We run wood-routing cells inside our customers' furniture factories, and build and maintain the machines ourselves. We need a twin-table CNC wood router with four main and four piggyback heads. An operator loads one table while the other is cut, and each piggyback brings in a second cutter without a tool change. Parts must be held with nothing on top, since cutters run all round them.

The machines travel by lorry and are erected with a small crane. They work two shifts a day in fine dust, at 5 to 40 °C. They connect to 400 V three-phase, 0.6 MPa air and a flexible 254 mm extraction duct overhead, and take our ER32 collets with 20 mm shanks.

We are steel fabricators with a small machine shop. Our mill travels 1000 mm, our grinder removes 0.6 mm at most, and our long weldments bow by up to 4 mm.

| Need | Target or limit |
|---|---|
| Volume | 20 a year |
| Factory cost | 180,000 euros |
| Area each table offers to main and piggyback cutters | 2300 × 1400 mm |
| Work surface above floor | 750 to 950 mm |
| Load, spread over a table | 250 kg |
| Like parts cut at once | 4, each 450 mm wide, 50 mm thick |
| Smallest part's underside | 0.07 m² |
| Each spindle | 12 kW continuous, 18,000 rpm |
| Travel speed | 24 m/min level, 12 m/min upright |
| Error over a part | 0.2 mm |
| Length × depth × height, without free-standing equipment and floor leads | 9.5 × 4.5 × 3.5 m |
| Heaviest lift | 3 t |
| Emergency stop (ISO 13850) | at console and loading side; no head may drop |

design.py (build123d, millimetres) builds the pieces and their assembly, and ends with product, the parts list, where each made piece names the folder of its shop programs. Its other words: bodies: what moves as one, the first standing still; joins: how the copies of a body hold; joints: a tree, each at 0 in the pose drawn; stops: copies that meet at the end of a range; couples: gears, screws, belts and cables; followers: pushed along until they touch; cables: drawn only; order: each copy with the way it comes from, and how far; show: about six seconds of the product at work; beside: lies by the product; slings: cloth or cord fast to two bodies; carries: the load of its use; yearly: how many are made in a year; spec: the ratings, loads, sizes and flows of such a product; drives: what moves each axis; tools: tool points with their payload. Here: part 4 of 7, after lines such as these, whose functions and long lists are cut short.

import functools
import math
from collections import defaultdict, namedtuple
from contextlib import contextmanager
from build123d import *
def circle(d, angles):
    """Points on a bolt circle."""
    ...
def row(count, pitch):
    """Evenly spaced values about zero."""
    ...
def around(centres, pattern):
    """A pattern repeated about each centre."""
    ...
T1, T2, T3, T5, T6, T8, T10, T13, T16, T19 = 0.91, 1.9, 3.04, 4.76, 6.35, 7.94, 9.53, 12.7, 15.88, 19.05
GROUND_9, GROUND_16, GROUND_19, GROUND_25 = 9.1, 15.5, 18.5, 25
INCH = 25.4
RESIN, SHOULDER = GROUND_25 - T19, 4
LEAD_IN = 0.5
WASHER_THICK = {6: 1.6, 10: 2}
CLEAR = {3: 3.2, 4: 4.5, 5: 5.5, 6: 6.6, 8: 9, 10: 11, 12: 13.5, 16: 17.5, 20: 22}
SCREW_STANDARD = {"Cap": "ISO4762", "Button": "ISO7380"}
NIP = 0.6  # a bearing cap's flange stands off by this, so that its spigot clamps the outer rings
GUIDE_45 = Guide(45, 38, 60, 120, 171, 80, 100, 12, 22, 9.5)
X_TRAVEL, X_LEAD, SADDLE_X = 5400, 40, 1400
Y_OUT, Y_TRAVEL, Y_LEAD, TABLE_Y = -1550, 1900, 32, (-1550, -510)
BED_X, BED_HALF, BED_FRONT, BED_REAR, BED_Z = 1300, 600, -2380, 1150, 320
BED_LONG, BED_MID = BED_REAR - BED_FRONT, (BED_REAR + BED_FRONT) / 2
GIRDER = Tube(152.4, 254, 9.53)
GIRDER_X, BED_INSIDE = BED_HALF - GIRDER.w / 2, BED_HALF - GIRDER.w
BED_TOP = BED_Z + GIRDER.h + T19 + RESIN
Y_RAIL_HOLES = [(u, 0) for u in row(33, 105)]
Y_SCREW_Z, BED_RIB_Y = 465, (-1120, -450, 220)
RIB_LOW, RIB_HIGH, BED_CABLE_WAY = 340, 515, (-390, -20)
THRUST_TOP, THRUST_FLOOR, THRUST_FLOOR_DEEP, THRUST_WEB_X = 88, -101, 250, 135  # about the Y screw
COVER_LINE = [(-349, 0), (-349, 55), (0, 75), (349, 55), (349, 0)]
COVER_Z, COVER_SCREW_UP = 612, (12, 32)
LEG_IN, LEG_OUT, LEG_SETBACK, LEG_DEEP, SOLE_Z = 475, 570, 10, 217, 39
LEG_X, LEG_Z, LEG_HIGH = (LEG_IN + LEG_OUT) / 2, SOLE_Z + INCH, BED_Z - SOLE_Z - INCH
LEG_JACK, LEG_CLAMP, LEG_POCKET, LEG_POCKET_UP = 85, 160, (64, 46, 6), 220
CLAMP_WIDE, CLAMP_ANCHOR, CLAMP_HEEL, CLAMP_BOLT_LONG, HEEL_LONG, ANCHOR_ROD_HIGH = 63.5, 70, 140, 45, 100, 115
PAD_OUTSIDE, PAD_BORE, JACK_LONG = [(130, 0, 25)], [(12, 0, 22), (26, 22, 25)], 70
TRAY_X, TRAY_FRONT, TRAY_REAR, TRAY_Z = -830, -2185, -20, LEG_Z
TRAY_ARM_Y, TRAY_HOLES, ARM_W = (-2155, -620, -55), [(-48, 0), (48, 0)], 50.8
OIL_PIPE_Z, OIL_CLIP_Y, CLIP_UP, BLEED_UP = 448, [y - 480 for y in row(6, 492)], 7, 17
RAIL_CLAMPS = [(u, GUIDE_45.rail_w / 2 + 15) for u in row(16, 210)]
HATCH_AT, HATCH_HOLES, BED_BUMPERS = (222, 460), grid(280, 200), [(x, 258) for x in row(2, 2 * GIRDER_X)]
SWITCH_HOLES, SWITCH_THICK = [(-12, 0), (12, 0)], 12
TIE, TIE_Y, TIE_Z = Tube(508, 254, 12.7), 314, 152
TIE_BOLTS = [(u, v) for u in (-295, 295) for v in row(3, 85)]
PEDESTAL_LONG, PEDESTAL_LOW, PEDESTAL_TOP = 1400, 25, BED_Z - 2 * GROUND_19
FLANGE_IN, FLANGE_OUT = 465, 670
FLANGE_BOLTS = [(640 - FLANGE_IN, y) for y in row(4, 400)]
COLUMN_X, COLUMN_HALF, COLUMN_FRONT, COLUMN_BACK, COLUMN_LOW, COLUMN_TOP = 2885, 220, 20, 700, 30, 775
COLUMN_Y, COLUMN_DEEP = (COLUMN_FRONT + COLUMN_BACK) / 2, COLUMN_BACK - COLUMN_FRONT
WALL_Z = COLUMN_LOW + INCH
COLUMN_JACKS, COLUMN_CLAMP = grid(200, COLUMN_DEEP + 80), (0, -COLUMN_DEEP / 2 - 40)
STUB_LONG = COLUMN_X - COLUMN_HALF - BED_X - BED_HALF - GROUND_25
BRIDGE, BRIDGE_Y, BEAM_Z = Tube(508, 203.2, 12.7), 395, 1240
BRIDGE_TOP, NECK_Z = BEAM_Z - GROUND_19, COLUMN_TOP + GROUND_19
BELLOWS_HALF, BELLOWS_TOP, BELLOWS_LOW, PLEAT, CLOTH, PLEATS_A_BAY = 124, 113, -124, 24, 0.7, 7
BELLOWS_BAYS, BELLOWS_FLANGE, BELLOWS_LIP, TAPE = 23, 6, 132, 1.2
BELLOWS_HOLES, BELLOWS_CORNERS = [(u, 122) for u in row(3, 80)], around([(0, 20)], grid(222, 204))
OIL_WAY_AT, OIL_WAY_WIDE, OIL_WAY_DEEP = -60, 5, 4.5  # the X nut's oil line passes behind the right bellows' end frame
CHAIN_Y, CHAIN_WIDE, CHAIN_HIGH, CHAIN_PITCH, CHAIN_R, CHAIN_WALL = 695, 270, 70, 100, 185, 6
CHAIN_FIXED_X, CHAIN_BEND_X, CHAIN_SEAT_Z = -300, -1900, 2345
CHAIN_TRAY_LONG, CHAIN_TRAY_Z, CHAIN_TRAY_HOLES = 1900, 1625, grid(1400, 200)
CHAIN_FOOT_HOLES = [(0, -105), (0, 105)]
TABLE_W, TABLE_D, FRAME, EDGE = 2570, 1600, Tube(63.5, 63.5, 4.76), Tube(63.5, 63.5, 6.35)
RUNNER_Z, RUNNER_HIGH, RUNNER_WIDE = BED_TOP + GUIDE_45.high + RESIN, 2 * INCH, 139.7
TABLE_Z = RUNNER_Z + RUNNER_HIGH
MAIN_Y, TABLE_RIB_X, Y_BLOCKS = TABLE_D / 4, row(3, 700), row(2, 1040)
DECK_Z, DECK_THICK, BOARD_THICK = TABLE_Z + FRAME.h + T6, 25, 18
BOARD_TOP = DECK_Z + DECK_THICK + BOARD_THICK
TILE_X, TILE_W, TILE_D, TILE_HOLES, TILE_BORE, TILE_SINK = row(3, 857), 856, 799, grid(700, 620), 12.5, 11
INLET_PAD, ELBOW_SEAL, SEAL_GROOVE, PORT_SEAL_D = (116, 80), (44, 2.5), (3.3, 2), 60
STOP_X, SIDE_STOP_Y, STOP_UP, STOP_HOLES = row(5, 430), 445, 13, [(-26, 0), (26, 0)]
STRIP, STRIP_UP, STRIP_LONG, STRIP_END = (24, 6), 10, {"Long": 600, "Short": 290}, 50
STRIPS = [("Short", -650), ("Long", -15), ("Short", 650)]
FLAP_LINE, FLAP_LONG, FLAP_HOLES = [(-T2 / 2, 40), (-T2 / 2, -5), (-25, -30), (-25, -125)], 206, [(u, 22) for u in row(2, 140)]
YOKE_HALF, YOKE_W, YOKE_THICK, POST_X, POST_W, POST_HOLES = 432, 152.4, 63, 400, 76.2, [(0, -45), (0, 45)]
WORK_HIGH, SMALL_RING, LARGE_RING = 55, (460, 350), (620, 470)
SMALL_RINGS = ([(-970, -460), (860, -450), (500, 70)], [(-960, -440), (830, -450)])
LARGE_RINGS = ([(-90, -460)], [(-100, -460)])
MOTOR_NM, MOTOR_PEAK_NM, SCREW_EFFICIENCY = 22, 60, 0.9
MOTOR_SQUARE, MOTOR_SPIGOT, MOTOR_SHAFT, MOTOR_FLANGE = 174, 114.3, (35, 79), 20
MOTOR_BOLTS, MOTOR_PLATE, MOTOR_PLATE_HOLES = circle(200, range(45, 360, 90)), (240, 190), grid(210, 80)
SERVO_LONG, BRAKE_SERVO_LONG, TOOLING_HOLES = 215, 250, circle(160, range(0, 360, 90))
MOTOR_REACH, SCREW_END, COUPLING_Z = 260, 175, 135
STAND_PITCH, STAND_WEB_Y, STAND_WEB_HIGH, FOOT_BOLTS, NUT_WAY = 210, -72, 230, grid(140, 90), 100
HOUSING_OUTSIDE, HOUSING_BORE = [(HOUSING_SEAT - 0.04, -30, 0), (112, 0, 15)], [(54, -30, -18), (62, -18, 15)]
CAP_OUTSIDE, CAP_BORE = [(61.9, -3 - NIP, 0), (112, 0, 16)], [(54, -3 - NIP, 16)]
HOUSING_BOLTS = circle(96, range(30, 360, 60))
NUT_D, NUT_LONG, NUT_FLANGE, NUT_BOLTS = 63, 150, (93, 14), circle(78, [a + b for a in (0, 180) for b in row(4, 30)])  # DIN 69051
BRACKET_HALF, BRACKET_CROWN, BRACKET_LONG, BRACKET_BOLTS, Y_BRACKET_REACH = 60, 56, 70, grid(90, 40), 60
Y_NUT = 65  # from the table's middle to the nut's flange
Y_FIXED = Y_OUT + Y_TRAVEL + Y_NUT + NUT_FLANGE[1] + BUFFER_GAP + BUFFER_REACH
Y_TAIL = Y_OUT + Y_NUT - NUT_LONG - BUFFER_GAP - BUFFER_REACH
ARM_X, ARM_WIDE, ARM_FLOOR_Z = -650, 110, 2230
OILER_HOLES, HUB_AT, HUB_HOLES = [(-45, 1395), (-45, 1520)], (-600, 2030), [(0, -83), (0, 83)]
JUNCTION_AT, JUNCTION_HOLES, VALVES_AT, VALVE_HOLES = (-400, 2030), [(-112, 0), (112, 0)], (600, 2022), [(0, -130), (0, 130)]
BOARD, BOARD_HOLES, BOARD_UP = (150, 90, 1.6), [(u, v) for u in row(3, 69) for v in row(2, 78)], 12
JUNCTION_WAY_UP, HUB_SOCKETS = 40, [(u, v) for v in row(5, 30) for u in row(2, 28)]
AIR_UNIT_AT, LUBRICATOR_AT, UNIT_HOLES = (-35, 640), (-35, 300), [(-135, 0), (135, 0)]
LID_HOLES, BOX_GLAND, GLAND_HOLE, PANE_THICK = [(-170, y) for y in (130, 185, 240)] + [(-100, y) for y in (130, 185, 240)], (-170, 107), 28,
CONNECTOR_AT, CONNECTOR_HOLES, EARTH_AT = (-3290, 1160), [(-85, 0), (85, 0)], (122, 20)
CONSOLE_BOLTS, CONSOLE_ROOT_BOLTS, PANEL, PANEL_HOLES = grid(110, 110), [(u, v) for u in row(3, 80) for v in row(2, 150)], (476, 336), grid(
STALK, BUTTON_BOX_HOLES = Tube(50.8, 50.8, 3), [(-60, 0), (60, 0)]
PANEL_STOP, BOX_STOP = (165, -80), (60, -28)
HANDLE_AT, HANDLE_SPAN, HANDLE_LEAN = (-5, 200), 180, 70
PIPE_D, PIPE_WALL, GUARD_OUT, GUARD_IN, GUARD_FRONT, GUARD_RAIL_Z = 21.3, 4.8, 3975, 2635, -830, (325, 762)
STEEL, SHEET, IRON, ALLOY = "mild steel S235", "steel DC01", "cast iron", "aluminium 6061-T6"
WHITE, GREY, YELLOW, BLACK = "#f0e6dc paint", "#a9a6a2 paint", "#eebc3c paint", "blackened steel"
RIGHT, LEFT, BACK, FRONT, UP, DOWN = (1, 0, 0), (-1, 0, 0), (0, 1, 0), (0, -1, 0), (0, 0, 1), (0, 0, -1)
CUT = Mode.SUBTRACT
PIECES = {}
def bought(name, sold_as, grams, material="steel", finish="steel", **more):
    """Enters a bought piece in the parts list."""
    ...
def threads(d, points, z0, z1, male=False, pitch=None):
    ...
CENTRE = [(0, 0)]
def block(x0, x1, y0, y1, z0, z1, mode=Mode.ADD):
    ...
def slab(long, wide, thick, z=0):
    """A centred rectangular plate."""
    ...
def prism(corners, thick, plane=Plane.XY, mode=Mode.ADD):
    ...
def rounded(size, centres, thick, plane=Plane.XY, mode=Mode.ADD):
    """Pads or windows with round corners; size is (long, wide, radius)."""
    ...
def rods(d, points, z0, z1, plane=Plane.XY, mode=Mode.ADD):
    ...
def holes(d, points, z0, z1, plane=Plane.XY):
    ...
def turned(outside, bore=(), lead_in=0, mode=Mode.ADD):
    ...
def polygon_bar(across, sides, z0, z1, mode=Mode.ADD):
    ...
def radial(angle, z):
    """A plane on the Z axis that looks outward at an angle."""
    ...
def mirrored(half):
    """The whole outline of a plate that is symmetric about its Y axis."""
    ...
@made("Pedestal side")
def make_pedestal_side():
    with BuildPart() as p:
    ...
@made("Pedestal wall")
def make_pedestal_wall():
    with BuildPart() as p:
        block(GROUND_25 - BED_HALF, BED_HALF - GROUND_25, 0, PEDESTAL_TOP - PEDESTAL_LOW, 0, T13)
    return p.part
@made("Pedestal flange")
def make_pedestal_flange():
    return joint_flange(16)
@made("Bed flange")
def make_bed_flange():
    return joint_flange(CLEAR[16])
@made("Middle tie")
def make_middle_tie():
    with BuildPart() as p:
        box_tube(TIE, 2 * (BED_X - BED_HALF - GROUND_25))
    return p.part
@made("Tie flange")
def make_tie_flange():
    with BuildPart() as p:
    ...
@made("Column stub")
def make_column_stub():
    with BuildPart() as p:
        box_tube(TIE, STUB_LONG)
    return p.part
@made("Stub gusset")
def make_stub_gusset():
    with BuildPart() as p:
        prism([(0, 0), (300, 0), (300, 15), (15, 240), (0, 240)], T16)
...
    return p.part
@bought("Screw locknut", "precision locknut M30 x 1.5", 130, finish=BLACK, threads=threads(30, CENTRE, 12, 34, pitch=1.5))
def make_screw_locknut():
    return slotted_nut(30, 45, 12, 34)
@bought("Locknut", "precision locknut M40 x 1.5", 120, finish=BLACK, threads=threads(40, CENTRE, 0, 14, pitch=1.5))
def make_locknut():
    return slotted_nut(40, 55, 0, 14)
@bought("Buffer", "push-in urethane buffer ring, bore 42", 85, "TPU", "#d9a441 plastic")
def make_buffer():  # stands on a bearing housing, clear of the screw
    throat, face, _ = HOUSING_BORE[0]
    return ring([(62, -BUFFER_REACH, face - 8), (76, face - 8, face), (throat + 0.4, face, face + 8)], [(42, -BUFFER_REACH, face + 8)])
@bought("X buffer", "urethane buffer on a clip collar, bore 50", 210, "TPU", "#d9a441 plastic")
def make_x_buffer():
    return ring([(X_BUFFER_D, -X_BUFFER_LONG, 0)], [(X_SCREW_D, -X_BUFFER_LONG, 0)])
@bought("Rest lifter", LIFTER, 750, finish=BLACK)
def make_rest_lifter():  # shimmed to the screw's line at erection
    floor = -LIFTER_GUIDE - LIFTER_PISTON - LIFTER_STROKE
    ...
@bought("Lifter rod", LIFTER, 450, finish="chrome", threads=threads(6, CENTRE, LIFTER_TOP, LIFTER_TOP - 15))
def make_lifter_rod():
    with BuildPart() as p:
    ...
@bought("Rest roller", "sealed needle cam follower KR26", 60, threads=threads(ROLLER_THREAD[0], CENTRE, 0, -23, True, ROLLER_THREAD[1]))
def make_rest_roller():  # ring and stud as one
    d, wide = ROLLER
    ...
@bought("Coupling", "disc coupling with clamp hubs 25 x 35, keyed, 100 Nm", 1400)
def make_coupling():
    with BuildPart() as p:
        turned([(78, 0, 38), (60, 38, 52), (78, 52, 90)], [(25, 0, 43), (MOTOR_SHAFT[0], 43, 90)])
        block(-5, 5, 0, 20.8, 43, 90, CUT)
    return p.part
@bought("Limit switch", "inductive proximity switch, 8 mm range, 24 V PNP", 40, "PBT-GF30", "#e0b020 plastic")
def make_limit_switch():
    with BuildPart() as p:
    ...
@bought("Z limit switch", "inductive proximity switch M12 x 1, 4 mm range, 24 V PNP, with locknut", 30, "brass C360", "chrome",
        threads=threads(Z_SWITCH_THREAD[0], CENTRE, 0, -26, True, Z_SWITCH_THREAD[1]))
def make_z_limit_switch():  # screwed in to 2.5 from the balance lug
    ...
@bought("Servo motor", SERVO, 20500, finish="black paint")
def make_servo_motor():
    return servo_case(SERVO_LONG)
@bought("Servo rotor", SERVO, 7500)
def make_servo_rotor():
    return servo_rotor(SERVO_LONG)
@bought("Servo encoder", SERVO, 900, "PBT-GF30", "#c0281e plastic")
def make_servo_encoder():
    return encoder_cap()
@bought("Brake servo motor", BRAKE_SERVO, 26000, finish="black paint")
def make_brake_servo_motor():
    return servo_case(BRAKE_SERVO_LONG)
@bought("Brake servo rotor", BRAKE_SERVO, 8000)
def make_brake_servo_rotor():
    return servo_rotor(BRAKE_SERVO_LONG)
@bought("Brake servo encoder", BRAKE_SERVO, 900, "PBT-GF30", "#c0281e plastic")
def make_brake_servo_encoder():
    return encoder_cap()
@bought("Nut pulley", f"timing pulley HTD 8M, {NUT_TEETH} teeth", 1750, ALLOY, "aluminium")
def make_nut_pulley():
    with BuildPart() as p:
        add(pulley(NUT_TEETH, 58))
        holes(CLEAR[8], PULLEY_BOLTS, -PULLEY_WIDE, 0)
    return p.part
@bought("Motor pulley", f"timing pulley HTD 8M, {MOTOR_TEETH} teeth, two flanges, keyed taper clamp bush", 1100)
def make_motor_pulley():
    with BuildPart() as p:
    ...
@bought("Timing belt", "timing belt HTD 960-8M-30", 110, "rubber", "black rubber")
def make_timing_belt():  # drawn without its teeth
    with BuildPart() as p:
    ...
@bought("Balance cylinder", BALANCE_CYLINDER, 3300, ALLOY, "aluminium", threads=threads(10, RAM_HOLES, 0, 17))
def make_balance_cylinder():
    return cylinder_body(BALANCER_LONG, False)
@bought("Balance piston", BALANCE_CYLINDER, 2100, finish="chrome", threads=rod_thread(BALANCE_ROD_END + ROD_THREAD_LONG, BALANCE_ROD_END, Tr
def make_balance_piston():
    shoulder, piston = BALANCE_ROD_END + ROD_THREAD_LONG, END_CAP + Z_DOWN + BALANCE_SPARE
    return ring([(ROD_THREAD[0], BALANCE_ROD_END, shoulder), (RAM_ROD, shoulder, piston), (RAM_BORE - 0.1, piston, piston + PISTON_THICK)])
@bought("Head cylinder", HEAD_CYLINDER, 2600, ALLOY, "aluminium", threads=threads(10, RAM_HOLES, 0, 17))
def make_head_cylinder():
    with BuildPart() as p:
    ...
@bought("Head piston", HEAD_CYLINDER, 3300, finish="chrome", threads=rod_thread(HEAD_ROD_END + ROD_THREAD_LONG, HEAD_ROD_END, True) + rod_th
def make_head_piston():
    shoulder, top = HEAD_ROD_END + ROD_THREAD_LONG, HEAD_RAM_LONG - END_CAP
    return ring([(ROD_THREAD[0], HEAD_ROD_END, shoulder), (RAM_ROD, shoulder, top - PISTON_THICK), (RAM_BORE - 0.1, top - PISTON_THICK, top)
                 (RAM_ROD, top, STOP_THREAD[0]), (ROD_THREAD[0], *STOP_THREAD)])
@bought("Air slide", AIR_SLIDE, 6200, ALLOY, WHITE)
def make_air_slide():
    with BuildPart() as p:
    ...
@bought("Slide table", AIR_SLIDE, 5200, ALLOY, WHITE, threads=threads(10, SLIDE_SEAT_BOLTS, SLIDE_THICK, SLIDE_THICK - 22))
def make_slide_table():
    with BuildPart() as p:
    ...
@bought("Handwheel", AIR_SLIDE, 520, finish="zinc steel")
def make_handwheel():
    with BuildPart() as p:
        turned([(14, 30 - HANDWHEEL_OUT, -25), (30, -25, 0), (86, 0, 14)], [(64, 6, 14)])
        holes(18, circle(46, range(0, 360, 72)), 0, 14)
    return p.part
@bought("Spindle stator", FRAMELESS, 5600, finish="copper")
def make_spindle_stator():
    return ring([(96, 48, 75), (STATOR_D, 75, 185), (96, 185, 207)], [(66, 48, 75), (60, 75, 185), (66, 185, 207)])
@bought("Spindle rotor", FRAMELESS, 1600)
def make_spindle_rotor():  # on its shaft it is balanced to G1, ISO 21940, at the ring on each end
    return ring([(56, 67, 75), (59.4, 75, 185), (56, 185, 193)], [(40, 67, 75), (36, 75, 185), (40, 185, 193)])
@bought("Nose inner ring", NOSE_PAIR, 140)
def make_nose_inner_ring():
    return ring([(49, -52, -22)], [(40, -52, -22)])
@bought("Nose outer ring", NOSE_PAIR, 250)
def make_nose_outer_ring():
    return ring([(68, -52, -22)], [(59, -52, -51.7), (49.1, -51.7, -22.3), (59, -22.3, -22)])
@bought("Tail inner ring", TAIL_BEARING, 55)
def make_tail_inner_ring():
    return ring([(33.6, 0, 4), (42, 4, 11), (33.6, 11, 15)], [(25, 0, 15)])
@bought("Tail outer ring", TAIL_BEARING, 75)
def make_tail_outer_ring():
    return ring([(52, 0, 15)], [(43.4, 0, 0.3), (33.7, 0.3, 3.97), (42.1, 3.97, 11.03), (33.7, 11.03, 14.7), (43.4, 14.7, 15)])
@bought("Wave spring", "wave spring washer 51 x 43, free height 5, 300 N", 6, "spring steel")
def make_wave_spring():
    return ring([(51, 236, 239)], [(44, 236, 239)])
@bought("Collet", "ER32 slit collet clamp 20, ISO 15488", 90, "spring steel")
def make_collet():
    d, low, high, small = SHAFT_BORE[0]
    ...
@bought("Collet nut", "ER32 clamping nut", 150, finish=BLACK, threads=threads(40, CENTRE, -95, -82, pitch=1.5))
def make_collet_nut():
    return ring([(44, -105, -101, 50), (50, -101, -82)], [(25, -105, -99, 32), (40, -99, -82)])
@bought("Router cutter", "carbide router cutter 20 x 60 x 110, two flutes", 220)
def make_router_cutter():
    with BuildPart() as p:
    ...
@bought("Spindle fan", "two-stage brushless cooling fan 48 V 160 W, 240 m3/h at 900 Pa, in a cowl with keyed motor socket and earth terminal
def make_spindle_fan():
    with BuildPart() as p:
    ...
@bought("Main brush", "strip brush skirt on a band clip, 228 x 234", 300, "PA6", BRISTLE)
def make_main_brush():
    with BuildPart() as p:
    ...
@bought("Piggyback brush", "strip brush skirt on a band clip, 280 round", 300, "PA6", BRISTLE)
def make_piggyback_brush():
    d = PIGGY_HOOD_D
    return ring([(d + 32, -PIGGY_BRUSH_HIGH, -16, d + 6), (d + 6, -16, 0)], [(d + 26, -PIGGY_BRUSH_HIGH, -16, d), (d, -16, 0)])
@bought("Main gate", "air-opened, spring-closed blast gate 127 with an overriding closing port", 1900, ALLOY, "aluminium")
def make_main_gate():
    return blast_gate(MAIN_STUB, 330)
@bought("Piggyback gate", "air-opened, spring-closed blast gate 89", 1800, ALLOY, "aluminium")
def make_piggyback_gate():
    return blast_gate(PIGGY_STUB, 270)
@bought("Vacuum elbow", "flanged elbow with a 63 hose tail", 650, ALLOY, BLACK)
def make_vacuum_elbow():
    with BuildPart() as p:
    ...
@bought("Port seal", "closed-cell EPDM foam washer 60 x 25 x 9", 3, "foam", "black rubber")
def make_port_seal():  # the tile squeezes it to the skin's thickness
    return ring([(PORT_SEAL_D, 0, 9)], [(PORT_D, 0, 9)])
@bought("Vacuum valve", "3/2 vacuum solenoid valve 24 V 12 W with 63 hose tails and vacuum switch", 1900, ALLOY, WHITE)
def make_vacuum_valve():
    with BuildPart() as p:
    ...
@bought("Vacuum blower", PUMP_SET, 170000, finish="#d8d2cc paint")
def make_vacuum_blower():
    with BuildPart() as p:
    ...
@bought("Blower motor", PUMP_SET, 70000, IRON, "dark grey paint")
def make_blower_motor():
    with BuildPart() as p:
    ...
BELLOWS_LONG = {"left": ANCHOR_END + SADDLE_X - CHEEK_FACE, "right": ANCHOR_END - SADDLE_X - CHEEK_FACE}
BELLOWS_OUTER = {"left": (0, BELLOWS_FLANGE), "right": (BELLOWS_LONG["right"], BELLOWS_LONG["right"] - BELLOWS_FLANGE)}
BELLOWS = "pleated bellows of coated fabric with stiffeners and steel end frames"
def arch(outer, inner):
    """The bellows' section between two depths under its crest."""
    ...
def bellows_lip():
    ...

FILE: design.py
def bellows(side):
    long, folds = BELLOWS_LONG[side], 2 * PLEATS_A_BAY * BELLOWS_BAYS
    step = (long - 2 * BELLOWS_FLANGE) / folds
    deep = math.sqrt(PLEAT ** 2 - step ** 2)
    creases = [Face(Wire.make_polygon([(x, y, BELLOWS_FLANGE + k * step) for x, y in arch(k % 2 * deep, k % 2 * deep + CLOTH * PLEAT / step)])) for k in range(folds + 1)]
    with BuildPart() as p:
        loft(creases, ruled=True)
        for z in (0, long - BELLOWS_FLANGE):
            with BuildSketch(Plane.XY.offset(z)):
                Polygon(*arch(0, 26), align=None)
                add(bellows_lip())
        extrude(amount=BELLOWS_FLANGE)
        holes(6, BELLOWS_CORNERS, *BELLOWS_OUTER[side])
        if side == "right":
            block(OIL_WAY_AT - OIL_WAY_WIDE / 2, OIL_WAY_AT + OIL_WAY_WIDE / 2, 0, BELLOWS_LIP, 0, OIL_WAY_DEEP, CUT)
    return p.part


def stiffeners(side):
    """A pale frame at the end of each bay, and the tape that limits the stretch."""
    long, bays = BELLOWS_LONG[side], BELLOWS_BAYS
    with BuildPart() as p:
        with BuildSketch(*[Plane.XY.offset(k * (long - 2 * BELLOWS_FLANGE) / bays) for k in range(1, bays)]):
            Polygon(*arch(-TAPE, 0), align=None)
        extrude(amount=2 * BELLOWS_FLANGE)
        block(85, 110, BELLOWS_TOP, BELLOWS_TOP + TAPE, BELLOWS_FLANGE, long - BELLOWS_FLANGE)  # without its slack loops
        with BuildSketch(Plane.XY.offset(BELLOWS_FLANGE), Plane.XY.offset(long - BELLOWS_FLANGE - TAPE)):
            add(bellows_lip())
        extrude(amount=TAPE)
    return p.part


@bought("Left bellows", BELLOWS, 4200, "fabric", "#1c1c2c plastic", threads=threads(6, BELLOWS_CORNERS, *BELLOWS_OUTER["left"]))
def make_left_bellows():
    return bellows("left")


@bought("Right bellows", BELLOWS, 4200, "fabric", "#1c1c2c plastic", threads=threads(6, BELLOWS_CORNERS, *BELLOWS_OUTER["right"]))
def make_right_bellows():
    return bellows("right")


@bought("Left bellows tapes", BELLOWS, 400, "fabric", "#d8d2cc plastic")
def make_left_bellows_tapes():
    return stiffeners("left")


@bought("Right bellows tapes", BELLOWS, 400, "fabric", "#d8d2cc plastic")
def make_right_bellows_tapes():
    return stiffeners("right")


def chain_pins():
    """The chain's pivots in x and z, from its fixed end."""
    bend = CHAIN_BEND_X - CHAIN_FIXED_X
    top, end = Vector(bend, 2 * CHAIN_R), Vector(SADDLE_X + ARM_X - CHAIN_FIXED_X - 170, CHAIN_SEAT_Z - CHAIN_TRAY_Z - T3)
    links = round((end - top).length / CHAIN_PITCH)
    lower = [Vector(-k * CHAIN_PITCH, 0) for k in range(-bend // CHAIN_PITCH)]
    loop = [Vector(bend + x, CHAIN_R + z) for x, z in circle(2 * CHAIN_R, range(270, 90, -30))]
    return lower + loop + [top + (end - top) * (k / links) for k in range(links + 1)] + [end + Vector(CHAIN_PITCH, 0)]


@bought("Cable chain", "cable drag chain 270 x 70, radius 185, with end brackets", 16000, "PA6-GF30", "#b4b2a4 plastic")
def make_cable_chain():  # its pinned links are drawn as one piece
    pins, wall, half = chain_pins(), CHAIN_WALL, CHAIN_HIGH / 2
    links = [Pos((a + b) / 2) * Rot(0, 0, math.degrees(math.atan2((b - a).Y, (b - a).X))) for a, b in zip(pins, pins[1:])]
    with BuildPart() as p:
        with BuildSketch(Plane.XY.offset(-CHAIN_WIDE / 2), Plane.XY.offset(CHAIN_WIDE / 2 - wall)):
            with Locations(*links):
                Polygon(*mirrored([(36, -half), (62, -12), (62, 12), (36, half)]), align=None)
            with Locations(*pins):
                RegularPolygon(9, 6, mode=CUT)
        extrude(amount=wall)
        with BuildSketch():
            with Locations(*links):
                with Locations((0, half - 10), (0, 10 - half)):
                    Rectangle(24, wall)
        extrude(amount=CHAIN_WIDE / 2, both=True)
        for x, z in ((0, 0), (pins[-1].X + 70, pins[-1].Y)):
            block(x - 130, x + 20, z - half, z - half + wall, -CHAIN_WIDE / 2, CHAIN_WIDE / 2)
            holes(CLEAR[6], around([(x, 0)], CHAIN_FOOT_HOLES), half - z - wall, half - z, Plane.XZ)
    return p.part


# ================================================================ air, oil and electrics
@bought("Air unit", "filter, regulator and oil mister with gauge, 24 V safety dump valve and 24 V blow-off valve", 3400, ALLOY, "dark grey paint")
def make_air_unit():
    with BuildPart() as p:
        slab(300, 60, 6)
        block(-115, 115, -35, 35, 6, 110)
        rods(56, [(x, 70) for x in (-78, 78)], 35, 170, Plane.XZ)
        rods(46, [(0, 70)], -105, -35, Plane.XZ)
        rods(50, CENTRE, 110, 135)
        holes(CLEAR[6], UNIT_HOLES, 0, 6)
    return p.part


@bought("Lubricator", "air-driven central oil pump with timer, 3 l", 4200, ALLOY, "#6a3a30 paint")
def make_lubricator():
    with BuildPart() as p:
        slab(300, 60, 6)
        rounded((210, 130, 20), [(0, 71)], 110, Plane.XZ)
        block(-110, 110, 0, 25, 6, 140)
        rods(60, [(-50, 75)], -105, -25, Plane.XZ)
        rods(36, [(55, 75)], -55, -25, Plane.XZ)
        holes(CLEAR[6], UNIT_HOLES, 0, 6)
    return p.part


@bought("Oil distributor", "metering oil distributor, two outlets", 600, ALLOY, "#d8502c paint")
def make_oil_distributor():
    (y, low), (_, high) = OILER_HOLES
    with BuildPart() as p:
        slab(30, high - low + 24, 5)
        slab(62, 100, 38)
        rods(14, [(14, -24), (14, 24), (-14, 24)], 38, 60)
        holes(CLEAR[6], [(0, v) for v in row(2, high - low)], 0, 5)
    return p.part


@bought("Pipe clip", "oil pipe clip 6 on an M6 stem", 18, finish="zinc steel", threads=threads(6, CENTRE, 0, -9, True))
def make_pipe_clip():
    with BuildPart() as p:
        slab(12, 22, 2 * CLIP_UP)
        rods(6, CENTRE, -9, 0)
        holes(6.4, [(0, CLIP_UP)], -6, 6, Plane.YZ)
    return p.part


@bought("Pipe junction", "oil pipe end block with bleed valve, on an M6 stem", 60, finish="zinc steel", threads=threads(6, CENTRE, 0, -9, True))
def make_pipe_junction():
    with BuildPart() as p:
        block(-8, 8, -BLEED_UP - 16, 10, 0, 2 * CLIP_UP)
        rods(6, CENTRE, -9, 0)
        rods(11, [(-BLEED_UP, CLIP_UP)], -50, 0, Plane.YZ)
        holes(6, [(0, CLIP_UP)], 0, 8, Plane.YZ)
    return p.part


OIL_METER_LONG = 24


@bought("Oil meter", "oil metering valve 0.1 cc on an M6 stem", 16, "brass C360", "brass", threads=threads(6, CENTRE, 0, -6, True))
def make_oil_meter():
    with BuildPart() as p:
        polygon_bar(10, 6, 0, OIL_METER_LONG)
        rods(6, CENTRE, -6, 0)
        holes(2, CENTRE, -6, OIL_METER_LONG)
    return p.part


@bought("Bed bumper", "rubber bumper 30 x 15 on a steel plate with an M8 stud", 30, finish="black rubber", threads=threads(8, CENTRE, 0, -16, True))
def make_bed_bumper():
    return ring([(8, -16, 0), (30, 0, 15, 27)])


@bought("Grommet", "rubber cable grommet for a 28 hole", 5, "rubber", "black rubber")
def make_grommet():
    return ring([(31, -3, -T2 / 2), (GLAND_HOLE, -T2 / 2, T2 / 2), (31, T2 / 2, 3)], [(21, -3, 3)])


@bought("Cable bush", "rubber sleeve grommet for a 40 hole", 14, "rubber", "black rubber")
def make_cable_bush():
    return ring([(46, -3, 0), (40, 0, T19), (46, T19, T19 + 3)], [(34, -3, T19 + 3)])


@bought("Pipe plug", "ribbed end plug for 21.3 pipe", 3, "LDPE", "#eebc3c plastic")
def make_pipe_plug():  # its ribs are left off
    return ring([(PIPE_D - 2 * PIPE_WALL + 0.05, -10, 0), (PIPE_D, 0, 3)], lead_in=LEAD_IN)


@bought("Blow nozzle", "air nozzle cross on an M12 stem", 160, finish=BLACK, threads=threads(12, CENTRE, 0, -12, True))
def make_blow_nozzle():
    with BuildPart() as p:
        turned([(12, -12, 0), (26, 0, 30)])
        prism(mirrored([(8, -46), (13, -13), (42, -13), (42, 13), (13, 13), (13, 36)]), 20, Plane.XY.offset(30))
    return p.part


@bought("Valve bank", "bank of eight 5/2 solenoid valves 24 V 2 W, with silencers and a relieving regulator", 1900, ALLOY, "aluminium")
def make_valve_bank():
    with BuildPart() as p:
        slab(90, 285, 20)
        with Locations(*[(0, v, 42) for v in row(8, 28)]):
            Box(84, 24, 44)
        holes(CLEAR[6], VALVE_HOLES, 0, 20)
    return p.part


@bought("Sensor hub", "sensor distribution block 24 V, ten keyed M12 sockets", 280, "PBT-GF30", "black plastic")
def make_sensor_hub():
    with BuildPart() as p:
        rounded((56, 182, 5), CENTRE, 20)
        rods(14, HUB_SOCKETS, 20, 34)
        holes(CLEAR[6], HUB_HOLES, 0, 20)
    return p.part


@bought("Air plug", "quick coupling plug 1/2 inch for the shop's air", 110, "brass C360", "brass")
def make_air_plug():
    return ring([(17, -50, -25), (28, -25, 0)], [(11, -50, 0)])


ENCLOSURE = "junction box 200 x 140 x 70 with lid"


@bought("Junction box", ENCLOSURE, 330, "PC V0", "grey plastic", threads=threads(3, BOARD_HOLES, BOARD_UP, 4))
def make_junction_box():
    with BuildPart() as p:
        slab(244, 30, 4)
        rounded((200, 140, 8), CENTRE, 64)
        rounded((200 - 2 * T2, 140 - 2 * T2, 6), CENTRE, 64, Plane.XY.offset(3), CUT)
        rods(7, BOARD_HOLES, 3, BOARD_UP)
        holes(3, BOARD_HOLES, 4, BOARD_UP)
        holes(GLAND_HOLE, [(0, JUNCTION_WAY_UP)], -70, 70, Plane.XZ)
        holes(CLEAR[6], JUNCTION_HOLES, 0, 4)
    return p.part


@bought("Junction lid", ENCLOSURE, 110, "PC V0", "grey plastic")
def make_junction_lid():
    with BuildPart() as p:
        rounded((200, 140, 8), CENTRE, 3, Plane.XY.offset(64))
    return p.part


def base_socket():
    with BuildPart() as p:
        slab(196, 70, 6)
        rounded((144, 70, 10), CENTRE, 100)
        holes(CLEAR[6], CONNECTOR_HOLES, 0, 6)
    return p.part


@bought("Base connector", "keyed power socket 400 V, 24 pins of 40 A", 1600, ALLOY, "dark grey paint")
def make_base_connector():
    return base_socket()


@bought("Signal connector", "keyed, screened signal socket, 144 pins", 1400, ALLOY, "dark grey paint")
def make_signal_connector():
    return base_socket()


@bought("Earth stud", "earth stud M8 with serrated lock washer, ring lug and nut", 32, "brass C360", "brass", threads=threads(8, CENTRE, 0, -12, True))
def make_earth_stud():
    with BuildPart() as p:
        turned([(8, -12, 0), (18, 0, 2), (8, 2, 9), (16, 9, 11), (8, 11, 24)])
        polygon_bar(13, 6, 2, 9)
        polygon_bar(13, 6, 11, 18)
    return p.part


def trunk_plug():
    with BuildPart() as p:
        rounded((100, 150, 10), CENTRE, 70)
    return p.part


@bought("Cabinet plug", "keyed power plug 400 V, 24 pins of 40 A", 1600, ALLOY, "dark grey paint")
def make_cabinet_plug():
    return trunk_plug()


@bought("Signal plug", "keyed, screened signal plug, 144 pins", 1400, ALLOY, "dark grey paint")
def make_signal_plug():
    return trunk_plug()


@bought("Operator panel", "CNC operator panel 24 V with screen, keys and emergency stop", 6500, "ABS", "#3c4650 plastic", threads=threads(22, [PANEL_STOP], 6, -20, pitch=1))
def make_operator_panel():
    with BuildPart() as p:
        rounded((*PANEL, 6), CENTRE, 6)
        block(-195, 195, -105, 110, -70, 0)
        rounded((210, 140, 10), [(-85, 65)], 3, Plane.XY.offset(3), CUT)
        with Locations(*[(120 + u, 65 + v, 7) for u in row(5, 28) for v in row(5, 28)], *[(-40 + u, -75 + v, 7) for u in row(6, 30) for v in row(3, 34)]):
            Box(20, 20, 6)
        rods(52, [(-172, -80)], 6, 24)  # pulse wheel
        rods(28, [(95, -55), (95, -105)], 6, 22)
        holes(CLEAR[4], PANEL_HOLES, 0, 6)
        holes(22, [PANEL_STOP], -20, 6)
    return p.part


@bought("Button box", "push-button station 24 V, five buttons", 900, ALLOY, WHITE, threads=threads(6, BUTTON_BOX_HOLES, 0, 14) + threads(22, [BOX_STOP], 55, 30, pitch=1))
def make_button_box():
    with BuildPart() as p:
        rounded((200, 125, 8), CENTRE, 55)
        rods(26, [(u, 28) for u in row(3, 60)] + [(-60, -28), (0, -28)], 55, 66)
        holes(22, [BOX_STOP], 30, 55)
        holes(6, BUTTON_BOX_HOLES, 0, 14)
    return p.part


@bought("Stop button", "emergency stop mushroom button, two channels", 30, "PA6", "#c0281e plastic", threads=threads(22, CENTRE, 0, -20, True, 1))
def make_stop_button():
    return ring([(22, -20, 0), (28, 0, 12), (40, 12, 20), (40, 20, 26, 26)])


@bought("Console handle", "bow handle, 180 centres", 170, finish="chrome", threads=threads(6, circle(HANDLE_SPAN, (0, 180)), 0, 12))
def make_console_handle():
    with BuildPart() as p:
        rods(14, circle(HANDLE_SPAN, (0, 180)), 0, 36)
        rounded((HANDLE_SPAN + 20, 18, 8), CENTRE, 8, Plane.XY.offset(34))
        holes(6, circle(HANDLE_SPAN, (0, 180)), 0, 12)
    return p.part


def octagon_ring(outside, inside):
    with BuildPart() as p:
        polygon_bar(outside, 8, 0, WORK_HIGH)
        polygon_bar(inside, 8, 0, WORK_HIGH, CUT)
    return p.part


@bought("Small blank", "glued maple ring blank 460", 2600, "maple", "maple", prop=True)
def make_small_blank():
    return octagon_ring(*SMALL_RING)


@bought("Large blank", "glued maple ring blank 620", 4800, "maple", "maple", prop=True)
def make_large_blank():
    return octagon_ring(*LARGE_RING)


def edge_strip(kind):
    with BuildPart() as p:
        slab(STRIP_LONG[kind], *STRIP)
        holes(CLEAR[5], strip_holes(kind), 0, STRIP[1])
    return p.part


@bought("Long bumper", "screw-on bumper strip 24 x 6 x 600", 85, "HDPE", "#f09a28 plastic")
def make_long_bumper():
    return edge_strip("Long")


@bought("Short bumper", "screw-on bumper strip 24 x 6 x 290", 40, "HDPE", "#f09a28 plastic")
def make_short_bumper():
    return edge_strip("Short")


# ================================================================ erection: places, bodies, joins and order
PLACES, BODIES, JOINS = defaultdict(list), {"frame": []}, []
JOINTS, COUPLES, FOLLOWERS, DRIVES, STOPS, SLINGS, TOOLS, CARRIES, CABLES = [], [], [], [], [], [], [], [], []
STEPS, RIDES_ON = [[]], ["frame"]
OVER, QUARTER, HALF_TURN = Rot(180, 0, 0), Rot(0, 0, 90), Rot(0, 0, 180)


def facing(x, y, z):
    """Stands a piece up with its Z toward the front."""
    return Plane((x, y, z), RIGHT, FRONT).location


def backing(x, y, z):
    """Stands a piece up with its Z toward the back."""
    return Plane((x, y, z), LEFT, BACK).location


def sideways(x, y, z):
    """Stands a piece up with its Z toward the right and its X toward the back."""
    return Plane((x, y, z), BACK, RIGHT).location


def handed(side, thick):
    """Turns a plate over for the other side of the machine."""
    return Location() if side > 0 else Pos(0, 0, thick) * Rot(0, 180, 0)


def point(place, x=0, y=0, z=0):
    return [round(v, 3) for v in (place * Pos(x, y, z)).position]


def way(place, local=UP):
    return [round(b - a, 4) for a, b in zip(place.position, (place * Pos(local)).position)]


def arrival(names, come, far):
    if isinstance(come[0], (list, tuple)):
        return {"put": names, "path": [list(move) for move in come]}
    return {"put": names, "from": list(come), "travel": far}


def copy_of(piece, place, body=None):
    PLACES[piece].append(place)
    name = f"{piece}-{len(PLACES[piece])}"
    BODIES.setdefault(body or RIDES_ON[-1], []).append(name)
    return name


def join(name, **kinds):
    for kind, others in kinds.items():
        JOINS.extend([name, other, kind] for other in ([others] if isinstance(others, str) else others))


def put(piece, place, come=UP, far=300, **joins):
    """One step: a copy at a place, or copies at a list of places."""
    names = [copy_of(piece, at) for at in (place if isinstance(place, list) else [place])]
    for name in names:
        join(name, **joins)
    STEPS[-1].append(arrival(names, come, far))
    return names if isinstance(place, list) else names[0]


def put_unit(parts, come, far):
    """One step: the parts (piece, place, body) of one bought unit."""
    names = [copy_of(*part) for part in parts]
    STEPS[-1].append(arrival(names, come, far))
    return names


def pour(piece, place, on):
    """One step: resin is cast on a weldment."""
    name = copy_of(piece, place)
    join(name, glue=on)
    STEPS[-1].append({"put": [name], "in_place": "poured"})

def screws(d, long, place, points, z, under=False, clear=2, head="Cap", beside=None):
    """Screws whose heads bear at z of a place, from above it or from under it; beside: the way by which they reach a narrow room."""
    piece, turn = f"{head} screw M{d}x{long}", OVER if under else Location()
    PIECES[piece] = {"bought": f"{SCREW_STANDARD[head]} M{d}x{long}"}
    out, far = way(place * turn), long + clear
    return put(piece, [place * Pos(x, y, z) * turn for x, y in points], [[far * v for v in out], beside] if beside else out, far)


@contextmanager
def group(name, come=UP, far=300):
    """What is built aside and then brought in as one."""
    STEPS.append([])
    yield
    steps = STEPS.pop()
    STEPS[-1] += [{"group": name, "steps": steps}, arrival(["@" + name], come, far)]


@contextmanager
def riding(body):
    RIDES_ON.append(body)
    yield
    RIDES_ON.pop()


def joint(name, kind, on, at, axis, **more):
    """A joint that moves the body of the same name."""
    JOINTS.append({"name": name, "type": kind, "on": on, "moves": name, "at": list(at), "axis": list(axis), **more})


def feed_drive(name, motor, rotor, lead, speed, **more):
    """The thrust of a servo through a screw that advances by lead a motor turn."""
    newtons = 2 * math.pi * SCREW_EFFICIENCY * 1000 / lead
    DRIVES.append({"joint": name, "by": [motor, rotor], "rated": round(MOTOR_NM * newtons), "peak": round(MOTOR_PEAK_NM * newtons), "speed": speed, **more})


def fit_jacks(jacks):
    """While a frame hangs on the crane, a pad slides under each sole, and a jack screw with its locknut is run down onto it."""
    for (x, y, z), out in jacks:
        pad = put("Levelling pad", Pos(x, y, 0), out, 120)
        put("Jack nut", Pos(x, y, z + INCH), out, 200)
        put("Jack screw", Pos(x, y, PAD_BORE[1][1] + JACK_LONG), [(0, 0, 66), [100 * v for v in out]], rests=pad)


def fit_grommet(place, wall):
    put("Grommet", place, way(place), 30, snap=wall)


def fit_clinch_nuts(face, points, sheet):
    """Nuts pressed into the back of a sheet."""
    put("Clinch nut", [face * Pos(x, y, -T2) * OVER for x, y in points], way(face, DOWN), 10, press=sheet)


def fit_switch(place, screw_long=16):
    put("Limit switch", place, way(place), 40)
    screws(4, screw_long, place, SWITCH_HOLES, 7, clear=30)


def lowered(place, along):
    """The path of what is let down from above and then pushed home along the place's Z."""
    return [[along * v for v in way(place)], (0, 0, 400)]


def fit_servo(kind, long, face, rotor_body):
    motor, rotor, _ = put_unit([(f"{kind} motor", face), (f"{kind} rotor", face, rotor_body), (f"{kind} encoder", face * Pos(0, 0, long))], lowered(face, MOTOR_SHAFT[1] + 4), 0)
    screws(12, 35, face, MOTOR_BOLTS, MOTOR_FLANGE)
    return motor, rotor


def weld_motor_bracket(at):
    foot = put("Motor foot", at * Pos(0, 0, -GROUND_19))
    stands = put("Motor stand", [at * Pos(x, 0) for x in row(2, STAND_PITCH)], way(at), weld=foot)
    put("Motor stand web", at * facing(0, STAND_WEB_Y, STAND_WEB_HIGH / 2), way(at), weld=[foot, *stands])
    put("Motor plate", at * Pos(0, 0, MOTOR_REACH - GROUND_19), way(at), weld=stands)


def fit_housing(name, at, far):
    """A bearing housing, with the buffer that the ball nut meets on an overrun."""
    with group(name, way(at), far):
        housing = put("Screw housing", at)
        put("Buffer", at, way(at, DOWN), 20, press=housing)


def fit_screw_drive(axis, slide, at, span, nut_z, lead, servo, servo_long, wall, turn=Location()):
    """A turning ball screw from its thrust end at `at` to its support a span below; the bracket of bearing and servo is bolted to a wall."""
    turning, out, back = f"{slide} screw", way(at), way(at, DOWN)
    nut_at, tail = at * Pos(0, 0, nut_z), at * Pos(0, 0, -span) * OVER
    flange = HOUSING_OUTSIDE[1][2]
    screw, nut = put_unit([(f"{axis} ball screw", at, turning), (f"{axis} ball nut", nut_at, slide)], out, span + 700)
    with riding(slide):
        screws(8, 30, nut_at, NUT_BOLTS, NUT_FLANGE[1])
    with group(f"{slide} motor bracket", lowered(at, SCREW_END + 25)):
        weld_motor_bracket(at * turn)
    screws(12, 5 * math.ceil(wall / 5) + 15, at, FOOT_BOLTS, -GROUND_19 - wall, under=True)
    fit_housing(f"{slide} thrust housing", at, 330)
    inner, _ = put_unit([("Thrust inner ring", at, turning), ("Thrust outer ring", at)], out, 330)
    join(inner, press=screw)
    with riding(turning):
        put("Screw locknut", at, out, 330)
    cap = at * Pos(0, 0, flange + NIP)
    put("Bearing cap", cap, out, 330)
    screws(8, 45, cap, HOUSING_BOLTS, CAP_OUTSIDE[1][2])
    with riding(turning):
        coupling = put("Coupling", at * Pos(0, 0, COUPLING_Z), out, 200, clamp=screw)
    fit_housing(f"{slide} tail housing", tail, 330)
    screws(8, 30, tail, HOUSING_BOLTS, flange, clear=300)
    inner, _ = put_unit([("Support inner ring", tail, turning), ("Support outer ring", tail)], back, 330)
    join(inner, press=screw)
    with riding(turning):
        put("Circlip", tail, back, 330, snap=screw)
    motor, rotor = fit_servo(servo, servo_long, at * Pos(0, 0, MOTOR_REACH), turning)
    join(coupling, clamp=rotor)
    joint(turning, "hinge", RIDES_ON[-1], point(at), out)
    COUPLES.append({"follows": turning, "drive": slide, "ratio": -360 / lead, "between": [screw, nut], "unit": True})
    return motor, rotor


# ---------------------------------------------------------------- base
def weld_pedestal(x):
    wall_y = [y + T13 / 2 for y in row(3, PEDESTAL_LONG / 2 - 20)]
    walls = put("Pedestal wall", [facing(x, y, PEDESTAL_LOW) for y in wall_y])
    for side in (-1, 1):
        plate = put("Pedestal side", sideways(x + side * (BED_HALF - GROUND_25 / 2) - GROUND_25 / 2, 0, TIE_Z), (side, 0, 0), weld=walls)
        put("Pedestal flange", Pos(x + side * FLANGE_IN, 0, PEDESTAL_TOP) * handed(side, GROUND_19), weld=[plate, *walls])
        if side < 0:
            put("Pedestal tray arm", [Pos(x + TRAY_X, y, TRAY_Z - T19) for y in TRAY_ARM_Y[1:]], LEFT, weld=plate)


def tie_flange_at(x, side):
    """A flange against a pedestal's side at x, its bolt heads toward `side`."""
    return sideways(x, TIE_Y, TIE_Z) * handed(side, 0)


def weld_column(side):
    x = side * COLUMN_X
    sole = Pos(x, COLUMN_Y, COLUMN_LOW)
    foot = put("Column foot", sole)
    inner = put("Column side", sideways(x - side * (COLUMN_HALF - T16 / 2) - T16 / 2, COLUMN_Y, WALL_Z), weld=foot)
    outer = put("Column side" if side > 0 else "Column service side", sideways(x + side * (COLUMN_HALF - T16 / 2) - T16 / 2, COLUMN_Y, WALL_Z), weld=foot)
    front = put("Column console front" if side > 0 else "Column front", facing(x, COLUMN_FRONT + T16, WALL_Z) * handed(-side, T16), FRONT, weld=[foot, inner, outer])
    back = put("Column back", facing(x, COLUMN_BACK, WALL_Z), BACK, weld=[foot, inner, outer])
    put("Column top", Pos(x, COLUMN_Y, COLUMN_TOP - GROUND_25), weld=[inner, outer, front, back])
    wall = x - side * COLUMN_HALF
    stub = put("Column stub", Pos(wall - side * STUB_LONG / 2, TIE_Y, TIE_Z), (-side, 0, 0), weld=inner)
    put("Stub gusset", [facing(wall, TIE_Y + y + T16 / 2, TIE_Z + TIE.h / 2) * handed(-side, T16) for y in row(2, 420)], weld=[inner, stub])
    put("Tie flange", tie_flange_at(side * (BED_X + BED_HALF), side), (-side, 0, 0), weld=stub)
    return [(point(sole, u, v), BACK if v > 0 else FRONT) for u, v in COLUMN_JACKS], sole * Pos(*COLUMN_CLAMP, INCH) * Rot(0, 0, -90)


def fit_anchor_clamp(place):
    strap = put("Anchor clamp", place, way(place, RIGHT), 120)
    put("Clamp bolt", place * Pos(0, 0, INCH), [(0, 0, CLAMP_BOLT_LONG + 5), [150 * v for v in way(place, RIGHT)]])
    put("Heel screw", place * Pos(CLAMP_HEEL, 0, HEEL_LONG - place.position.Z), UP, HEEL_LONG)
    anchor = place * Pos(CLAMP_ANCHOR, 0)
    put("Floor anchor", anchor * Pos(0, 0, -place.position.Z), UP, ANCHOR_ROD_HIGH)
    put("Floor nut", anchor * Pos(0, 0, INCH), UP, 40, rests=strap)  # the floor holds its rod


def erect_base():
    with group("near pedestal"):
        weld_pedestal(-BED_X)
    with group("middle tie", RIGHT):
        tie = put("Middle tie", Pos(0, TIE_Y, TIE_Z))
        for side in (-1, 1):
            put("Tie flange", tie_flange_at(side * (BED_X - BED_HALF), -side), (side, 0, 0), weld=tie)
    with group("far pedestal", RIGHT):
        weld_pedestal(BED_X)
    for side, name in ((-1, "near"), (1, "far")):
        screws(16, 45, tie_flange_at(side * (BED_X - BED_HALF), -side), TIE_BOLTS, GROUND_25)
        with group(f"{name} column", (side, 0, 0)):
            jacks, clamp = weld_column(side)
        screws(16, 45, tie_flange_at(side * (BED_X + BED_HALF), side), TIE_BOLTS, GROUND_25)
        fit_jacks(jacks)
        fit_anchor_clamp(clamp)


# ---------------------------------------------------------------- beds and tables
def weld_legs(end, end_plate, girders):
    """The two legs under one end of a bed; `end` lies at the arch's inner face, on the floor, with +Y toward the middle."""
    arch_plate = put("Leg arch", end * facing(0, 0, LEG_Z), DOWN, weld=end_plate)
    soles = []
    for side, above in zip((-1, 1), girders):
        cheeks = [put(piece, end * sideways(side * x - T13 / 2, 0, LEG_Z), DOWN, weld=[arch_plate, above])
                  for piece, x in (("Leg inner side", LEG_IN + T13 / 2), ("Leg outer side", LEG_OUT - T13 / 2))]
        back = put("Leg back", end * facing(side * LEG_X, LEG_DEEP + T13, LEG_Z), DOWN, weld=cheeks)
        soles.append(end * Pos(side * LEG_X, 0, SOLE_Z))
        sole = put("Leg sole", soles[-1], DOWN, weld=[arch_plate, back, *cheeks])
        soles[-1] = (sole, soles[-1], way(end, (side, 0, 0)))
    return soles


def weld_bed(x, girder_pieces):
    girders = [put(piece, Pos(x + side * GIRDER_X, BED_MID, BED_Z + GIRDER.h / 2) * QUARTER) for side, piece in zip((-1, 1), girder_pieces)]
    put("Bed rib", [facing(x, y, Y_SCREW_Z) for y in BED_RIB_Y], weld=girders)
    put("Bearing rib", facing(x, Y_TAIL + GROUND_19, Y_SCREW_Z), weld=girders)
    face = Y_FIXED - GROUND_19
    rib = put("Thrust rib", facing(x, face, Y_SCREW_Z), weld=girders)
    floor = put("Thrust floor", Pos(x, face, Y_SCREW_Z + THRUST_FLOOR - T13), weld=[rib, *girders])
    webs = put("Thrust web", [sideways(x + u - T13 / 2, face, Y_SCREW_Z) for u in row(2, 2 * THRUST_WEB_X)], weld=[rib, floor])
    seats = []
    for side, tube in zip((-1, 1), girders):
        seats.append(put("Y master seat" if side < 0 else "Y rail seat", Pos(x + side * GIRDER_X, BED_MID, BED_Z + GIRDER.h) * QUARTER, weld=tube))
        put("Bed flange", Pos(x + side * FLANGE_IN, 0, BED_Z - GROUND_19) * handed(side, GROUND_19), DOWN, weld=tube)
    ends = []
    for piece, y, z, come, seams in (("Bed front", BED_FRONT + T19, BED_Z, FRONT, girders), ("Bed rear", BED_REAR, Y_SCREW_Z, BACK, girders + webs)):
        ends.append(put(piece, facing(x, y, z), come, weld=seams))
        put("Cover gable", facing(x, y, COVER_Z), weld=ends[-1])
    soles = weld_legs(Pos(x, BED_FRONT + LEG_SETBACK + T13, 0), ends[0], girders) + weld_legs(Pos(x, BED_REAR - LEG_SETBACK - T13, 0) * HALF_TURN, ends[1], girders[::-1])
    arm = put("Leg tray arm", Pos(x + TRAY_X, TRAY_ARM_Y[0], TRAY_Z - T19), LEFT, weld=soles[0][0])
    put("Tray gusset", facing(x - LEG_OUT, TRAY_ARM_Y[0] + T10, TRAY_Z), LEFT, weld=arm)
    for side, seat in zip((-1, 1), seats):
        pour("Y master bedding" if side < 0 else "Y rail bedding", Pos(x + side * GIRDER_X, BED_MID, BED_TOP) * QUARTER, seat)
    put("Cable bush", facing(x + BED_CABLE_WAY[0], BED_REAR, Y_SCREW_Z + BED_CABLE_WAY[1]), BACK, 40, snap=ends[1])
    return [(point(place, 0, LEG_JACK), out) for _, place, out in soles], soles[0][1] * Pos(0, LEG_CLAMP, INCH) * HALF_TURN


def weld_table(top):
    """The tube frame, welded airtight, with its runners and skin; `top` lies in the middle of the frame's underside."""
    middle = top * Pos(0, 0, FRAME.h / 2)
    ribs = put("Table middle rib", [middle * Pos(x, 0) * QUARTER for x in TABLE_RIB_X])
    mains, longs, outer = [], [], []
    for turn, piece in ((Location(), "Vacuum main"), (HALF_TURN, "Vacuum inlet main")):
        out = way(turn, FRONT)
        mains.append(put(piece, middle * Pos(0, out[1] * MAIN_Y), out, weld=ribs))
        outer = put("Table outer rib", [middle * turn * Pos(x, -(MAIN_Y + TABLE_D / 2 - FRAME.w / 2) / 2) * QUARTER for x in TABLE_RIB_X], out, weld=mains[-1])
        longs.append(put("Table long edge", middle * turn * Pos(0, (FRAME.w - TABLE_D) / 2), out, weld=outer))
    shorts = [put("Table short edge", middle * turn * Pos(0, (FRAME.w - TABLE_W) / 2), way(turn, FRONT), weld=mains + longs) for turn in (Rot(0, 0, -90), QUARTER)]
    runners = put("Table runner", [top * Pos(x, 0, -RUNNER_HIGH) for x in (-GIRDER_X, GIRDER_X)], DOWN, weld=mains)
    put("Inlet pad", top * Pos(TRAY_X, MAIN_Y) * OVER, DOWN, weld=mains[1])
    put("Table tie bar", top * Pos(0, 0, -GROUND_19), DOWN, weld=[*runners, ribs[1]])
    for turn, main, edge in zip((HALF_TURN, Location()), mains, longs):
        put("Table skin", top * Pos(0, 0, FRAME.h) * turn, weld=[main, edge, *shorts])
    for x, runner in zip((-GIRDER_X, GIRDER_X), runners):
        for y in Y_BLOCKS:
            pour("Block bedding", top * Pos(x, y, -RUNNER_HIGH - RESIN), runner)


def dress_table(top):
    """Deck, spoilboards, stops, bumpers and flap."""
    boards = []
    for x in TILE_X:
        tiles = []
        for y in (-MAIN_Y, MAIN_Y):
            place = top * Pos(x, y, DECK_Z - TABLE_Z)
            put("Port seal", place * Pos(0, 0, -T6), UP, 20)
            tiles.append(put("Deck tile", place, UP, 40))
            put("Tile washer", [place * Pos(*hole, DECK_THICK - TILE_SINK) for hole in TILE_HOLES], UP, 20)
            screws(6, 25, place, TILE_HOLES, DECK_THICK - TILE_SINK + WASHER_THICK[6])
        boards.append(put("Spoilboard", top * Pos(x, 0, DECK_Z + DECK_THICK - TABLE_Z), UP, 40, rests=tiles))  # and the vacuum draws it down
    up, left = FRAME.h / 2 + STOP_UP, top * Rot(0, 0, -90)
    for place in [top * facing(x, -TABLE_D / 2, up) for x in STOP_X] + [left * facing(-SIDE_STOP_Y, -TABLE_W / 2, up)]:
        put("Work stop", place, way(place), 30)
        screws(6, 16, place, STOP_HOLES, T10)
    for kind, u in STRIPS:
        place = left * facing(u, -TABLE_W / 2, FRAME.h / 2 + STRIP_UP)
        put(f"{kind} bumper", place, LEFT, 20)
        screws(5, 12, place, strip_holes(kind), STRIP[1], head="Button")
    flank = top * Pos(-GIRDER_X - RUNNER_WIDE / 2, Y_BLOCKS[0], -RUNNER_HIGH)
    put("Chip flap", flank * facing(0, FLAP_LONG / 2, 0), LEFT, 60)
    screws(6, 12, flank * sideways(0, 0, 0), FLAP_HOLES, -T2, under=True)
    TOOLS.append({"on": boards[1], "at": point(top, 0, 0, BOARD_TOP - TABLE_Z), "payload_kg": 250})
    CARRIES.append({"on": boards, "newtons": 2500})
    return boards


def load_table(n, x, boards):
    with riding(f"table {n}"):
        for piece, spots in (("Small blank", SMALL_RINGS[n - 1]), ("Large blank", LARGE_RINGS[n - 1])):
            for u, v in spots:
                put(piece, Pos(x + u, TABLE_Y[n - 1] + v, BOARD_TOP), UP, 10, rests=boards[round(u / TILE_W) + 1])  # sucked down through the board


def erect_bed(n, x, girder_pieces):
    table, y = f"table {n}", TABLE_Y[n - 1]
    travel, top = [Y_OUT - y, Y_OUT + Y_TRAVEL - y], Pos(x, y, TABLE_Z)
    with group(f"bed {n}", UP, 900):
        jacks, clamp = weld_bed(x, girder_pieces)
    fit_jacks(jacks)
    fit_anchor_clamp(clamp)
    for side in (-1, 1):
        screws(16, 35, Pos(x, 0, BED_Z), [(side * (FLANGE_IN + u), v) for u, v in FLANGE_BOLTS], 0)
        rail = Pos(x + side * GIRDER_X, BED_MID, BED_TOP) * QUARTER
        put("Y rail", rail, UP, 100)
        if side < 0:
            put("Rail stop", [rail * Pos(*spot) for spot in RAIL_CLAMPS], UP, 60)
            screws(6, 20, rail, RAIL_CLAMPS, T5, head="Button")
        screws(12, 45, rail, Y_RAIL_HOLES, GUIDE_45.rail_h - SINK_45)
        with riding(table):
            put("Guide block", [rail * Pos(y + u - BED_MID, 0) for u in Y_BLOCKS], FRONT, 2600)
    put("Pipe clip", [sideways(x - BED_HALF, v, OIL_PIPE_Z) * OVER for v in OIL_CLIP_Y[1:]], LEFT, 30)
    put("Pipe junction", sideways(x - BED_HALF, OIL_CLIP_Y[0], OIL_PIPE_Z) * OVER, LEFT, 30)
    put("Bed bumper", [facing(x + u, BED_FRONT, BED_Z + v) for u, v in BED_BUMPERS], FRONT, 30)
    hatch = facing(x + HATCH_AT[0], BED_FRONT, HATCH_AT[1])
    put("Bed hatch", hatch, FRONT, 30)
    screws(5, 12, hatch, HATCH_HOLES, T2)
    for v, z in Y_SWITCHES:
        fit_switch(sideways(x - BED_INSIDE, v, z))
    put("Hose tray", facing(x + TRAY_X, TRAY_REAR, TRAY_Z))
    screws(6, 16, Pos(x + TRAY_X, 0, TRAY_Z), around([(0, v) for v in TRAY_ARM_Y[:2]], TRAY_HOLES), T3)
    valve = Pos(x + TRAY_X, TRAY_ARM_Y[2], TRAY_Z + T3)
    put("Vacuum valve", valve)
    screws(6, 25, valve, TRAY_HOLES, 8)
    drive = Plane((x, Y_FIXED, Y_SCREW_Z), RIGHT, BACK).location
    nut_z = y + Y_NUT - Y_FIXED
    with riding(table), group(table, UP, 500):
        weld_table(top)
        with group(f"yoke {n}", DOWN):
            yoke = Pos(x, y, Y_SCREW_Z + Y_BRACKET_REACH)
            bar = put("Yoke bar", yoke)
            put("Yoke post", [yoke * Pos(u, 0, YOKE_THICK) for u in (-POST_X, POST_X)], weld=bar)
            put("Y nut bracket", drive * Pos(0, 0, nut_z), DOWN)
            screws(12, 85, yoke, YOKE_BRACKET_HOLES, YOKE_THICK)
        screws(12, 40, top, YOKE_HOLES, 0)
        elbow = top * Pos(TRAY_X, MAIN_Y, -T19)
        with group(f"elbow {n}", DOWN):
            put("Vacuum elbow", elbow)
            put("Elbow seal", elbow * Pos(0, 0, -SEAL_GROOVE[1] / 2), UP, 20)
        screws(6, 16, elbow, TRAY_HOLES, -8, under=True)
    with riding(table):
        screws(12, 75, top, around([(-GIRDER_X, 0), (GIRDER_X, 0)], RUNNER_HOLES), 0)
    joint(table, "slide", "frame", (x, y, BED_TOP), BACK, range=travel)
    motor, rotor = fit_screw_drive("Y", table, drive, Y_FIXED - Y_TAIL, nut_z, Y_LEAD, "Servo", SERVO_LONG, GROUND_25, HALF_TURN)
    with riding(table):
        put("Oil meter", drive * radial(180, nut_z + NUT_FLANGE[1] / 2).offset(NUT_FLANGE[0] / 2).location, LEFT, 30)
    feed_drive(table, motor, rotor, Y_LEAD, 400)
    with group(f"way cover {n}", FRONT, BED_LONG + 100):
        front = put("Way cover", facing(x, BED_MID, COVER_Z))
        put("Way cover", backing(x, BED_MID, COVER_Z), BACK, weld=front)
    for side in (-1, 1):
        screws(6, 12, sideways(x, BED_MID, COVER_Z), [(v, up) for v in row(2, BED_LONG - T19) for up in COVER_SCREW_UP], side * (COVER_LINE[-1][0] + T2 / 2), side < 0)
    with riding(table):
        return dress_table(top)


# ---------------------------------------------------------------- bridge and beam
def weld_neck(side, tube):
    x = side * COLUMN_X
    inner = put("Neck side", sideways(x - side * (COLUMN_HALF - T16 / 2) - T16 / 2, BRIDGE_Y, NECK_Z), (side, 0, 0), weld=tube)
    foot = put("Neck foot", Pos(x, BRIDGE_Y, COLUMN_TOP), DOWN, weld=inner)
    outer = put("Neck side", sideways(x + side * (COLUMN_HALF - T16 / 2) - T16 / 2, BRIDGE_Y, NECK_Z), weld=foot)
    faces = [put("Neck face", facing(x, BRIDGE_Y + v * (BRIDGE.w - T16) / 2 + T16 / 2, NECK_Z) * handed(-side, T16), (0, v, 0), weld=[foot, inner, outer]) for v in (-1, 1)]
    put("Neck cap", Pos(x, BRIDGE_Y, BRIDGE_TOP) * handed(-side, GROUND_19), weld=[*faces, outer])
    return faces[1]
